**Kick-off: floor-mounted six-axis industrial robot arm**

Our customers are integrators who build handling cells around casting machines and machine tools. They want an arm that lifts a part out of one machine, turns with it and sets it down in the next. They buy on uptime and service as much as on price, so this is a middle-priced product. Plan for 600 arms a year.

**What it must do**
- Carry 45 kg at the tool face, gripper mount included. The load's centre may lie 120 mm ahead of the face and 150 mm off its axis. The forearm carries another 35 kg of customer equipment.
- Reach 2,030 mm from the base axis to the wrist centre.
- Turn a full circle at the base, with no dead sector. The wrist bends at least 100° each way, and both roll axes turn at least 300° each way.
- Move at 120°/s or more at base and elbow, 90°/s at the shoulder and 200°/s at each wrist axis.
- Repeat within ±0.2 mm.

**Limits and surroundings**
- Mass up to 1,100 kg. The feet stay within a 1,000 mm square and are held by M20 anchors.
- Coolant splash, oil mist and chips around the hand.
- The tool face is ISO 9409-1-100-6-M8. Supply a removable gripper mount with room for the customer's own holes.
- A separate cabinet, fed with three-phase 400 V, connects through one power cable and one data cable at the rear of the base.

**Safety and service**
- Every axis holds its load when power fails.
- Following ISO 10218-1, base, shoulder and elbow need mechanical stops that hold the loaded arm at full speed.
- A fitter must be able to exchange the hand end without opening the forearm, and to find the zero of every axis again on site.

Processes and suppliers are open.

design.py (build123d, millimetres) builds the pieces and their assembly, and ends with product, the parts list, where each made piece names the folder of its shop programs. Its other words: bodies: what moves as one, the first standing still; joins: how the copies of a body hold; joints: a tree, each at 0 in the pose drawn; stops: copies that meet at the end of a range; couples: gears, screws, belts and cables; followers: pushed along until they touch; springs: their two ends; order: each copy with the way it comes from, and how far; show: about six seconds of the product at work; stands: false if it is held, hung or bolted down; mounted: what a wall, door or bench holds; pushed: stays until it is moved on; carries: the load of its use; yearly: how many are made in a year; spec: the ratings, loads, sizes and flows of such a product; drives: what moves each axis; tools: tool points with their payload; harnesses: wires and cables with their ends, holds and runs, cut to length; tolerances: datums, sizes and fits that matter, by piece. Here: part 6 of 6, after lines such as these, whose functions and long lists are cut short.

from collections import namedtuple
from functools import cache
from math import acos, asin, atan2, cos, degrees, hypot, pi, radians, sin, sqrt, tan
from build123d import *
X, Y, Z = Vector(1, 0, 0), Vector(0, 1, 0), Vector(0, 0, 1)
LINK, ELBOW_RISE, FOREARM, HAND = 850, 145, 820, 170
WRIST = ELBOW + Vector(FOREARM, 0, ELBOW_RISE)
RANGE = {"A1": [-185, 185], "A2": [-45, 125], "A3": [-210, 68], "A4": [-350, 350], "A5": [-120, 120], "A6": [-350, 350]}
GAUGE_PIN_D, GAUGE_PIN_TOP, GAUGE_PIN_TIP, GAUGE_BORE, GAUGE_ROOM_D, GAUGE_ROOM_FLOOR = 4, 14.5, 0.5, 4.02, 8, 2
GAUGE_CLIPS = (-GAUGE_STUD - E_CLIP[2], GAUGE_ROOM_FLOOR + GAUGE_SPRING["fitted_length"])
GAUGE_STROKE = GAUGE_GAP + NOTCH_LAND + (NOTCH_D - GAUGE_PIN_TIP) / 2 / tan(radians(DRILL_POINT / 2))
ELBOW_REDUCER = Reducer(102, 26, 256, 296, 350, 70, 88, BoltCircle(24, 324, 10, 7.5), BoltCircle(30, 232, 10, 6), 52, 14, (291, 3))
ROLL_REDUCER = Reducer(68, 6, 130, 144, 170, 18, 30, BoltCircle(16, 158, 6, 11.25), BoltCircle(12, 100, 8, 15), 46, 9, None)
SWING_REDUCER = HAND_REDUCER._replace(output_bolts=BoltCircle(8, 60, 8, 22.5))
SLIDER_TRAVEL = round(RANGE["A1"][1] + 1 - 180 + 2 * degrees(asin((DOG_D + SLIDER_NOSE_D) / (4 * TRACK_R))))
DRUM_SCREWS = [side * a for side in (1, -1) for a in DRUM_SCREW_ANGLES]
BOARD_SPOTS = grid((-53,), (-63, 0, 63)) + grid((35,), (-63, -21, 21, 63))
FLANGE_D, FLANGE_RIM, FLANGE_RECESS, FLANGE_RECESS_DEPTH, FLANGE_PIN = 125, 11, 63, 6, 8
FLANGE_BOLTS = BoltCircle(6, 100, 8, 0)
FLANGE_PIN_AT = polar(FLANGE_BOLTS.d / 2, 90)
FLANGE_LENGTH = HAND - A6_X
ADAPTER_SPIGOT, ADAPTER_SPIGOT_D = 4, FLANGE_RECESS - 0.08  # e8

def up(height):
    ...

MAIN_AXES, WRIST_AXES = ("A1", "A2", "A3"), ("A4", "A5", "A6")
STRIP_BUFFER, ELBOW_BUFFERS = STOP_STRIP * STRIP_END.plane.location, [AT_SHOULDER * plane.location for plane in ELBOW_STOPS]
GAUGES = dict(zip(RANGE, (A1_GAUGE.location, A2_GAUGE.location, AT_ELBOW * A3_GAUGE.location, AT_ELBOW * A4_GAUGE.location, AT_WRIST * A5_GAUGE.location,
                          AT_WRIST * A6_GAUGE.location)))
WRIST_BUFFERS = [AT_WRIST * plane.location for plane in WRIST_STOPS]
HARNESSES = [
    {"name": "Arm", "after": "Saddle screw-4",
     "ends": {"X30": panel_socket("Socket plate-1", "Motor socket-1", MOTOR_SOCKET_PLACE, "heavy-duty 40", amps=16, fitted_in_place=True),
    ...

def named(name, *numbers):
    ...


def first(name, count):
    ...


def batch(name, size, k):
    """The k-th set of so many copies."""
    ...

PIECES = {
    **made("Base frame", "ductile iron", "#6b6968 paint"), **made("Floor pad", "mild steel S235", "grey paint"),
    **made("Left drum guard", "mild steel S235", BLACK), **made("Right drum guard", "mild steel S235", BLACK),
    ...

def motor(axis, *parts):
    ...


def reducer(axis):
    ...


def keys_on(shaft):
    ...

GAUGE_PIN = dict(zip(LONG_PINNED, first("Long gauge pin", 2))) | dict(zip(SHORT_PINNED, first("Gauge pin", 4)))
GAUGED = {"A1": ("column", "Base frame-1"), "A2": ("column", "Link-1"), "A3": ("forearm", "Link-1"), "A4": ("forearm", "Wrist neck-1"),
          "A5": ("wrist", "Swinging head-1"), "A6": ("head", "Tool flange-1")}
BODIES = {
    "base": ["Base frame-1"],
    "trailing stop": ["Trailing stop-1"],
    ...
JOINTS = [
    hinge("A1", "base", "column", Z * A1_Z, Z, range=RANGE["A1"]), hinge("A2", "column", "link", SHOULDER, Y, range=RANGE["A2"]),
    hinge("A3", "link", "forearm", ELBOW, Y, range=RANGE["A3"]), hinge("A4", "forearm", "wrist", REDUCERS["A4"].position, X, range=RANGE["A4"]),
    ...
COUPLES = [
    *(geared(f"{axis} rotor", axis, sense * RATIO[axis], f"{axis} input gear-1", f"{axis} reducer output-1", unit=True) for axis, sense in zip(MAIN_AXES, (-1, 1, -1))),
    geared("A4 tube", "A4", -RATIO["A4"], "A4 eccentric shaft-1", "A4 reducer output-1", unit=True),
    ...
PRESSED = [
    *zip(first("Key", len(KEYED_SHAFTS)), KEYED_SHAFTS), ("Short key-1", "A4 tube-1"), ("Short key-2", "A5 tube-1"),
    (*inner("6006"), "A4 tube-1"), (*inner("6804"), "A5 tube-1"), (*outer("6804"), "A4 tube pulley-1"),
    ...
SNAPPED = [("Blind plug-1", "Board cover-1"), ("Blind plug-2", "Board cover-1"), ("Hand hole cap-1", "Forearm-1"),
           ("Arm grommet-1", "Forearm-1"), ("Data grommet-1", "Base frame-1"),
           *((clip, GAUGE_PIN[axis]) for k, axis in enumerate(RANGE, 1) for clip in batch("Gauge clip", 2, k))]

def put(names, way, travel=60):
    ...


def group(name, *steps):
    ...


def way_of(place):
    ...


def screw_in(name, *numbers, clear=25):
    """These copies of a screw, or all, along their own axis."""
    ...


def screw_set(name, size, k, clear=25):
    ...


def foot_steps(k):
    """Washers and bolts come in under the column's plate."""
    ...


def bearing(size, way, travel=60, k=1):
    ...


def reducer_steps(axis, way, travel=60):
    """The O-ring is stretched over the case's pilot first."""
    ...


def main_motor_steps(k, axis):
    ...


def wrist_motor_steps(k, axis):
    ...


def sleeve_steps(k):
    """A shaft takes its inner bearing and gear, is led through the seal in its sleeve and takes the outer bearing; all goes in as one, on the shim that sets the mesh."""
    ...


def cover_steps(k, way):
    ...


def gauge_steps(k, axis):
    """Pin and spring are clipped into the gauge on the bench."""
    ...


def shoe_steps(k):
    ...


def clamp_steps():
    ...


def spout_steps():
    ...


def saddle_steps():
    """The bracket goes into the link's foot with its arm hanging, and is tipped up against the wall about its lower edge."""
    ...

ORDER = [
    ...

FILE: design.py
    group("column", put("Column-1", Z), put("Pin guide-1", -Z), *reducer_steps("A1", -Z, 170), screw_in("A1 case screw"), put("Stop dog-1", -Z), screw_in("Dog screw"),
          put(["Loop clamp-2", *first("Branch clamp", 2)], -Z), screw_set("Loop clamp screw", 2, 2), screw_in("Branch clamp screw")),
    put("@column", Z, 100), screw_in("A1 output screw"),
    put(first("Floor pad", 4), -Z), put(first("Floor pin", 2), -Z), *(step for k in range(1, 5) for step in foot_steps(k)),
    put("Cone clamp-1", Z), screw_in("Cone clamp screw"), put(first("Oil plug", 2), Z), put(named("Oil plug", 3, 4), Y, 120), *main_motor_steps(1, "A1"),
    put("Plate cover-1", Z, 20), screw_in("Plate cover screw"), *clamp_steps(),
    put(first("Board spacer", len(BOARD_SPOTS)), -Y, 100), put("Board gland-1", Y, 140), put("Board gland nut-1", -Y, 100),
    group("link", put("Link-1", -Y), put(["Inner output seal-1", "Outer output seal-1"], Y), *reducer_steps("A2", Y, 90), screw_in("A2 output screw"),
          put("Stop strip-1", -Z, 80), screw_in("Stop strip screw"), put("Buffer-1", way_of(STRIP_BUFFER), 20),
          *(put(f"Elbow buffer-{k}", way_of(place), 20) for k, place in enumerate(ELBOW_BUFFERS, 1)), *shoe_steps(1), *shoe_steps(2)),
    put("@link", -Y, 180), screw_in("A2 case screw"), put("Hatch lid-1", Y, 140), screw_in("Hatch screw", clear=130), *main_motor_steps(2, "A2"),
    group("forearm", put("Forearm-1", Y), put("Pin guide-2", -Y, 20), *reducer_steps("A3", -Y, 120), screw_in("A3 case screw"), *spout_steps(),
          put("Arm grommet-1", Y), put(named("Oil plug", 5, 6), Y, 110),
          bearing("6006", -X), put("A4 tube-1", X, 700), put("Short key-1", Z, 20), put("Key-1", Z, 20), put(reducer("A4"), X, 90), screw_in("A4 case screw"),
          put("A4 tube pulley-1", -X), screw_in("Pulley set screw", 5), bearing("6804", -X),
          put("Wrist neck-1", X), put(first("Neck washer", ROLL_REDUCER.output_bolts.count), X), screw_in("A4 output screw"), put(first("Guide pin", 2), X),
          put("A5 tube-1", X, 830), put("Tube seal-1", X, 70), bearing("6004", X), put("Tube shim-1", X), put(["Short key-2", "Key-2"], Z, 20),
          put("Tube mitre gear-1", X), screw_in("Gear set screw", 6), put("A5 tube pulley-1", -X), screw_in("Pulley set screw", 6),
          put("Steady bush-1", X), put("Inner shaft seal-1", X), put("Neck seal-1", X, 110), put("A6 shaft-1", X, 860), put(keys_on("A6 shaft-1"), Z, 20),
          put("Coupling-1", -X), screw_in("Coupling set screw", 1), put("A4 motor belt-1", -X, 120), put("A5 motor belt-1", -X, 120),
          put(["Small dowel-1", "Collared diamond pin-1"], -X), put("Belt box-1", -X, 120), screw_in("Belt box screw"),
          *(step for k, axis in enumerate(WRIST_AXES, 1) for step in wrist_motor_steps(k, axis)), screw_in("Coupling set screw", 2, clear=70),
          put(["Belt box lid-1", "Belt port lid-1"], Y), screw_set("Belt lid screw", 8, 1), put("Belt port lid-2", -Y), screw_in("Belt lid screw", 9, 10),
          *main_motor_steps(3, "A3")),
    put("@forearm", Y, 120), put(first("Elbow washer", ELBOW_REDUCER.output_bolts.count), -Y, 30), screw_in("A3 output screw"),
    group("wrist", put("Wrist body-1", X), put("Oil plug-7", Z), put("Oil plug-8", -Z), *sleeve_steps(4), *sleeve_steps(2),
          *(put(f"Wrist buffer-{k}", way_of(place), 200) for k, place in enumerate(WRIST_BUFFERS, 1)),
          group("head", put("Swinging head-1", X), bearing("6911", -Y), put("Trunnion seal-1", -Y), put(named("Oil plug", 10, 11), -X), *sleeve_steps(5),
                *reducer_steps("A5", Y), screw_in("A5 case screw"), *reducer_steps("A6", X, 90), screw_in("A6 case screw"), put("Hub washer-1", X), screw_in("Hub screw", clear=50),
                put("Nose ring-1", X), screw_in("Nose screw"), put("Flange seal-1", X),
                group("tool flange", put("Tool flange-1", X), put("Tool dowel-1", X)), put("@tool flange", X), screw_in("A6 output screw")),
          put("@head", X, 180), *sleeve_steps(3), put(["Pull dowel-1", "Diamond pin-1"], Y),
          put(first("Cheek washer", SWING_REDUCER.output_bolts.count), Y), screw_in("A5 output screw"),
          group("A5 input", put("A5 input shaft-1", Y), bearing("6901", Y, 40), put(keys_on("A5 input shaft-1"), -X, 20)), put("@A5 input", Y, 100),
          put("A6 wrist belt-1", -Y), put("Wrist pulley-3", -Y), screw_in("Pulley set screw", 3)),
    put("@wrist", X, 160), *(step for k in (1, 2) for step in (put(batch("Wrist washer", 3, k), X), screw_set("Wrist screw", 3, k))),
    *sleeve_steps(1), put("A5 wrist belt-1", Y), put("Wrist pulley-4", Y), screw_in("Pulley set screw", 4), *cover_steps(1, Y), *cover_steps(2, -Y),
    *(step for k, axis in enumerate(RANGE, 1) for step in gauge_steps(k, axis)),
    group("adapter", put("Adapter plate-1", X), put("Tool dowel-2", X)), put("@adapter", X), screw_in("Adapter screw"), put("Adapter block-1", X), screw_in("Block screw"),
    *saddle_steps(), screw_in("Saddle screw"),
    put("Socket gasket-1", -X),
    group("socket plate", put("Socket plate-1", -X), put(["Motor socket-1", "Data socket-1"], -X), screw_set("Socket screw", 4, 1), screw_in("Data socket screw"),
          put("Earth lock washer-2", X), screw_in("Earth screw", 2)),
    put("@socket plate", -X), screw_in("Socket plate screw"),
    put("Resolver board-1", -Y, 100), screw_in("Board screw", clear=100), put("Board gasket-1", -Y, 20), put(first("Gasket washer", 6), -Y, 20),
    group("board cover", put("Board cover-1", -Y), put(["Probe socket-1", *first("Blind plug", 2)], -Y), screw_in("Socket screw", 5, 6)),
    put("@board cover", -Y, 45), screw_in("Board cover screw"),
    put("Left drum guard-1", Y, 400), put("Right drum guard-1", -Y, 400), *(screw_in("Drum screw", k + 1) for k in range(len(DRUM_SCREWS))),
    put("Slot cover-1", Z), screw_in("Slot cover screw"), put("Hand hole cap-1", Y), put("Link plate-1", -Y),
]


def drive(axis, rated, peak, speed, **more):
    return {"joint": axis, "by": motor(axis, "stator", "rotor"), "rated": rated, "peak": peak, "speed": speed, "brake": True, **more}


product = {
    "name": "Six-axis industrial robot, 45 kg, 2030 mm reach",
    "yearly": 600,
    "pieces": PIECES,
    "bodies": BODIES,
    "joins": [*([a, b, "press"] for a, b in PRESSED), *([a, b, "snap"] for a, b in SNAPPED), ["Link plate-1", "Link-1", "glue"],
              ["Conduit cuff-1", "Clamp half-2", "clamp"], ["Spout tube-1", "Spout flange-1", "weld"], ["Hose clip-1", "Spout tube-1", "clamp"]],
    "joints": JOINTS,
    "couples": COUPLES,
    "followers": [{"joint": "trailing stop", "between": ["Trailing stop-1", "Stop dog-1"], "pushed": True}],
    "stops": [{"joint": "trailing stop", "at": s * SLIDER_TRAVEL, "between": ["Trailing stop-1", f"Track buffer-{k}"]} for k, s in ((1, -1), (2, 1))]
    + [{"joint": f"{axis} gauge pin", "at": at, "between": pair} for k, axis in enumerate(RANGE, 1)
       for at, pair in ((0, [f"Gauge clip-{2 * k - 1}", f"Zeroing gauge-{k}"]), (GAUGE_STROKE, [GAUGE_PIN[axis], GAUGED[axis][1]]))],
    "springs": [{"copy": f"Gauge spring-{k}", "from": [GAUGED[axis][0], list((place * up(GAUGE_ROOM_FLOOR)).position)],
                 "to": [f"{axis} gauge pin", list((place * up(GAUGE_CLIPS[1])).position)]} for k, (axis, place) in enumerate(GAUGES.items(), 1)],
    # Motor torque x ratio x efficiency, or the reducer's rating where that is lower. The A6 motor turns with A5 as well as with A4
    "drives": [drive("A1", 2400, 6000, 140), drive("A2", 3200, 8000, 102), drive("A3", 1200, 3000, 140), drive("A4", 225, 675, 260),
               drive("A5", 178, 433, 245, **{"with": "A4"}), drive("A6", 99, 281, 320, **{"with": "A4"})],
    "tools": [{"on": "Tool flange-1", "at": list(WRIST + X * HAND), "payload_kg": 45}],
    "carries": [{"on": ["Tool flange-1"], "newtons": 440}, {"on": ["Forearm-1"], "newtons": 340}],
    # The tool's dowel hole is placed from the centring recess, and from the spigot that enters it.
    "tolerances": {name: {"general": "ISO 2768-mK", "datums": [[0, -FLANGE_BOLTS.d / 2, face], [d / 2, 0, face - ADAPTER_SPIGOT / 2]],
                          "features": [{"at": [*FLANGE_PIN_AT, face + way * FLANGE_PIN / 2], "size": "H7", "position": 0.025}]}
                   for name, face, way, d in (("Tool flange", FLANGE_LENGTH, -1, FLANGE_RECESS), ("Adapter plate", 0, 1, ADAPTER_SPIGOT_D))},
    "harnesses": HARNESSES,
    "order": ORDER,
    "show": [{"move": {"A1": -45, "A2": 40, "A3": -5, "A5": -35}, "seconds": 1.3}, {"move": {"A2": 5, "A3": -25, "A5": 20, "A6": 90}, "seconds": 1},
             {"move": {"A1": 70, "A2": 30, "A3": 10, "A5": 90}, "seconds": 1.6}, {"move": {"A4": 120, "A6": -120}, "seconds": 1.1},
             {"move": dict.fromkeys(RANGE, 0), "seconds": 1.4}],
    "stands": False,
    "mounted": first("Floor pad", 4),
    "spec": {"grams": 910000, "volts": 400, "mates": [["Tool flange-1", "PCD 100"]]},
}
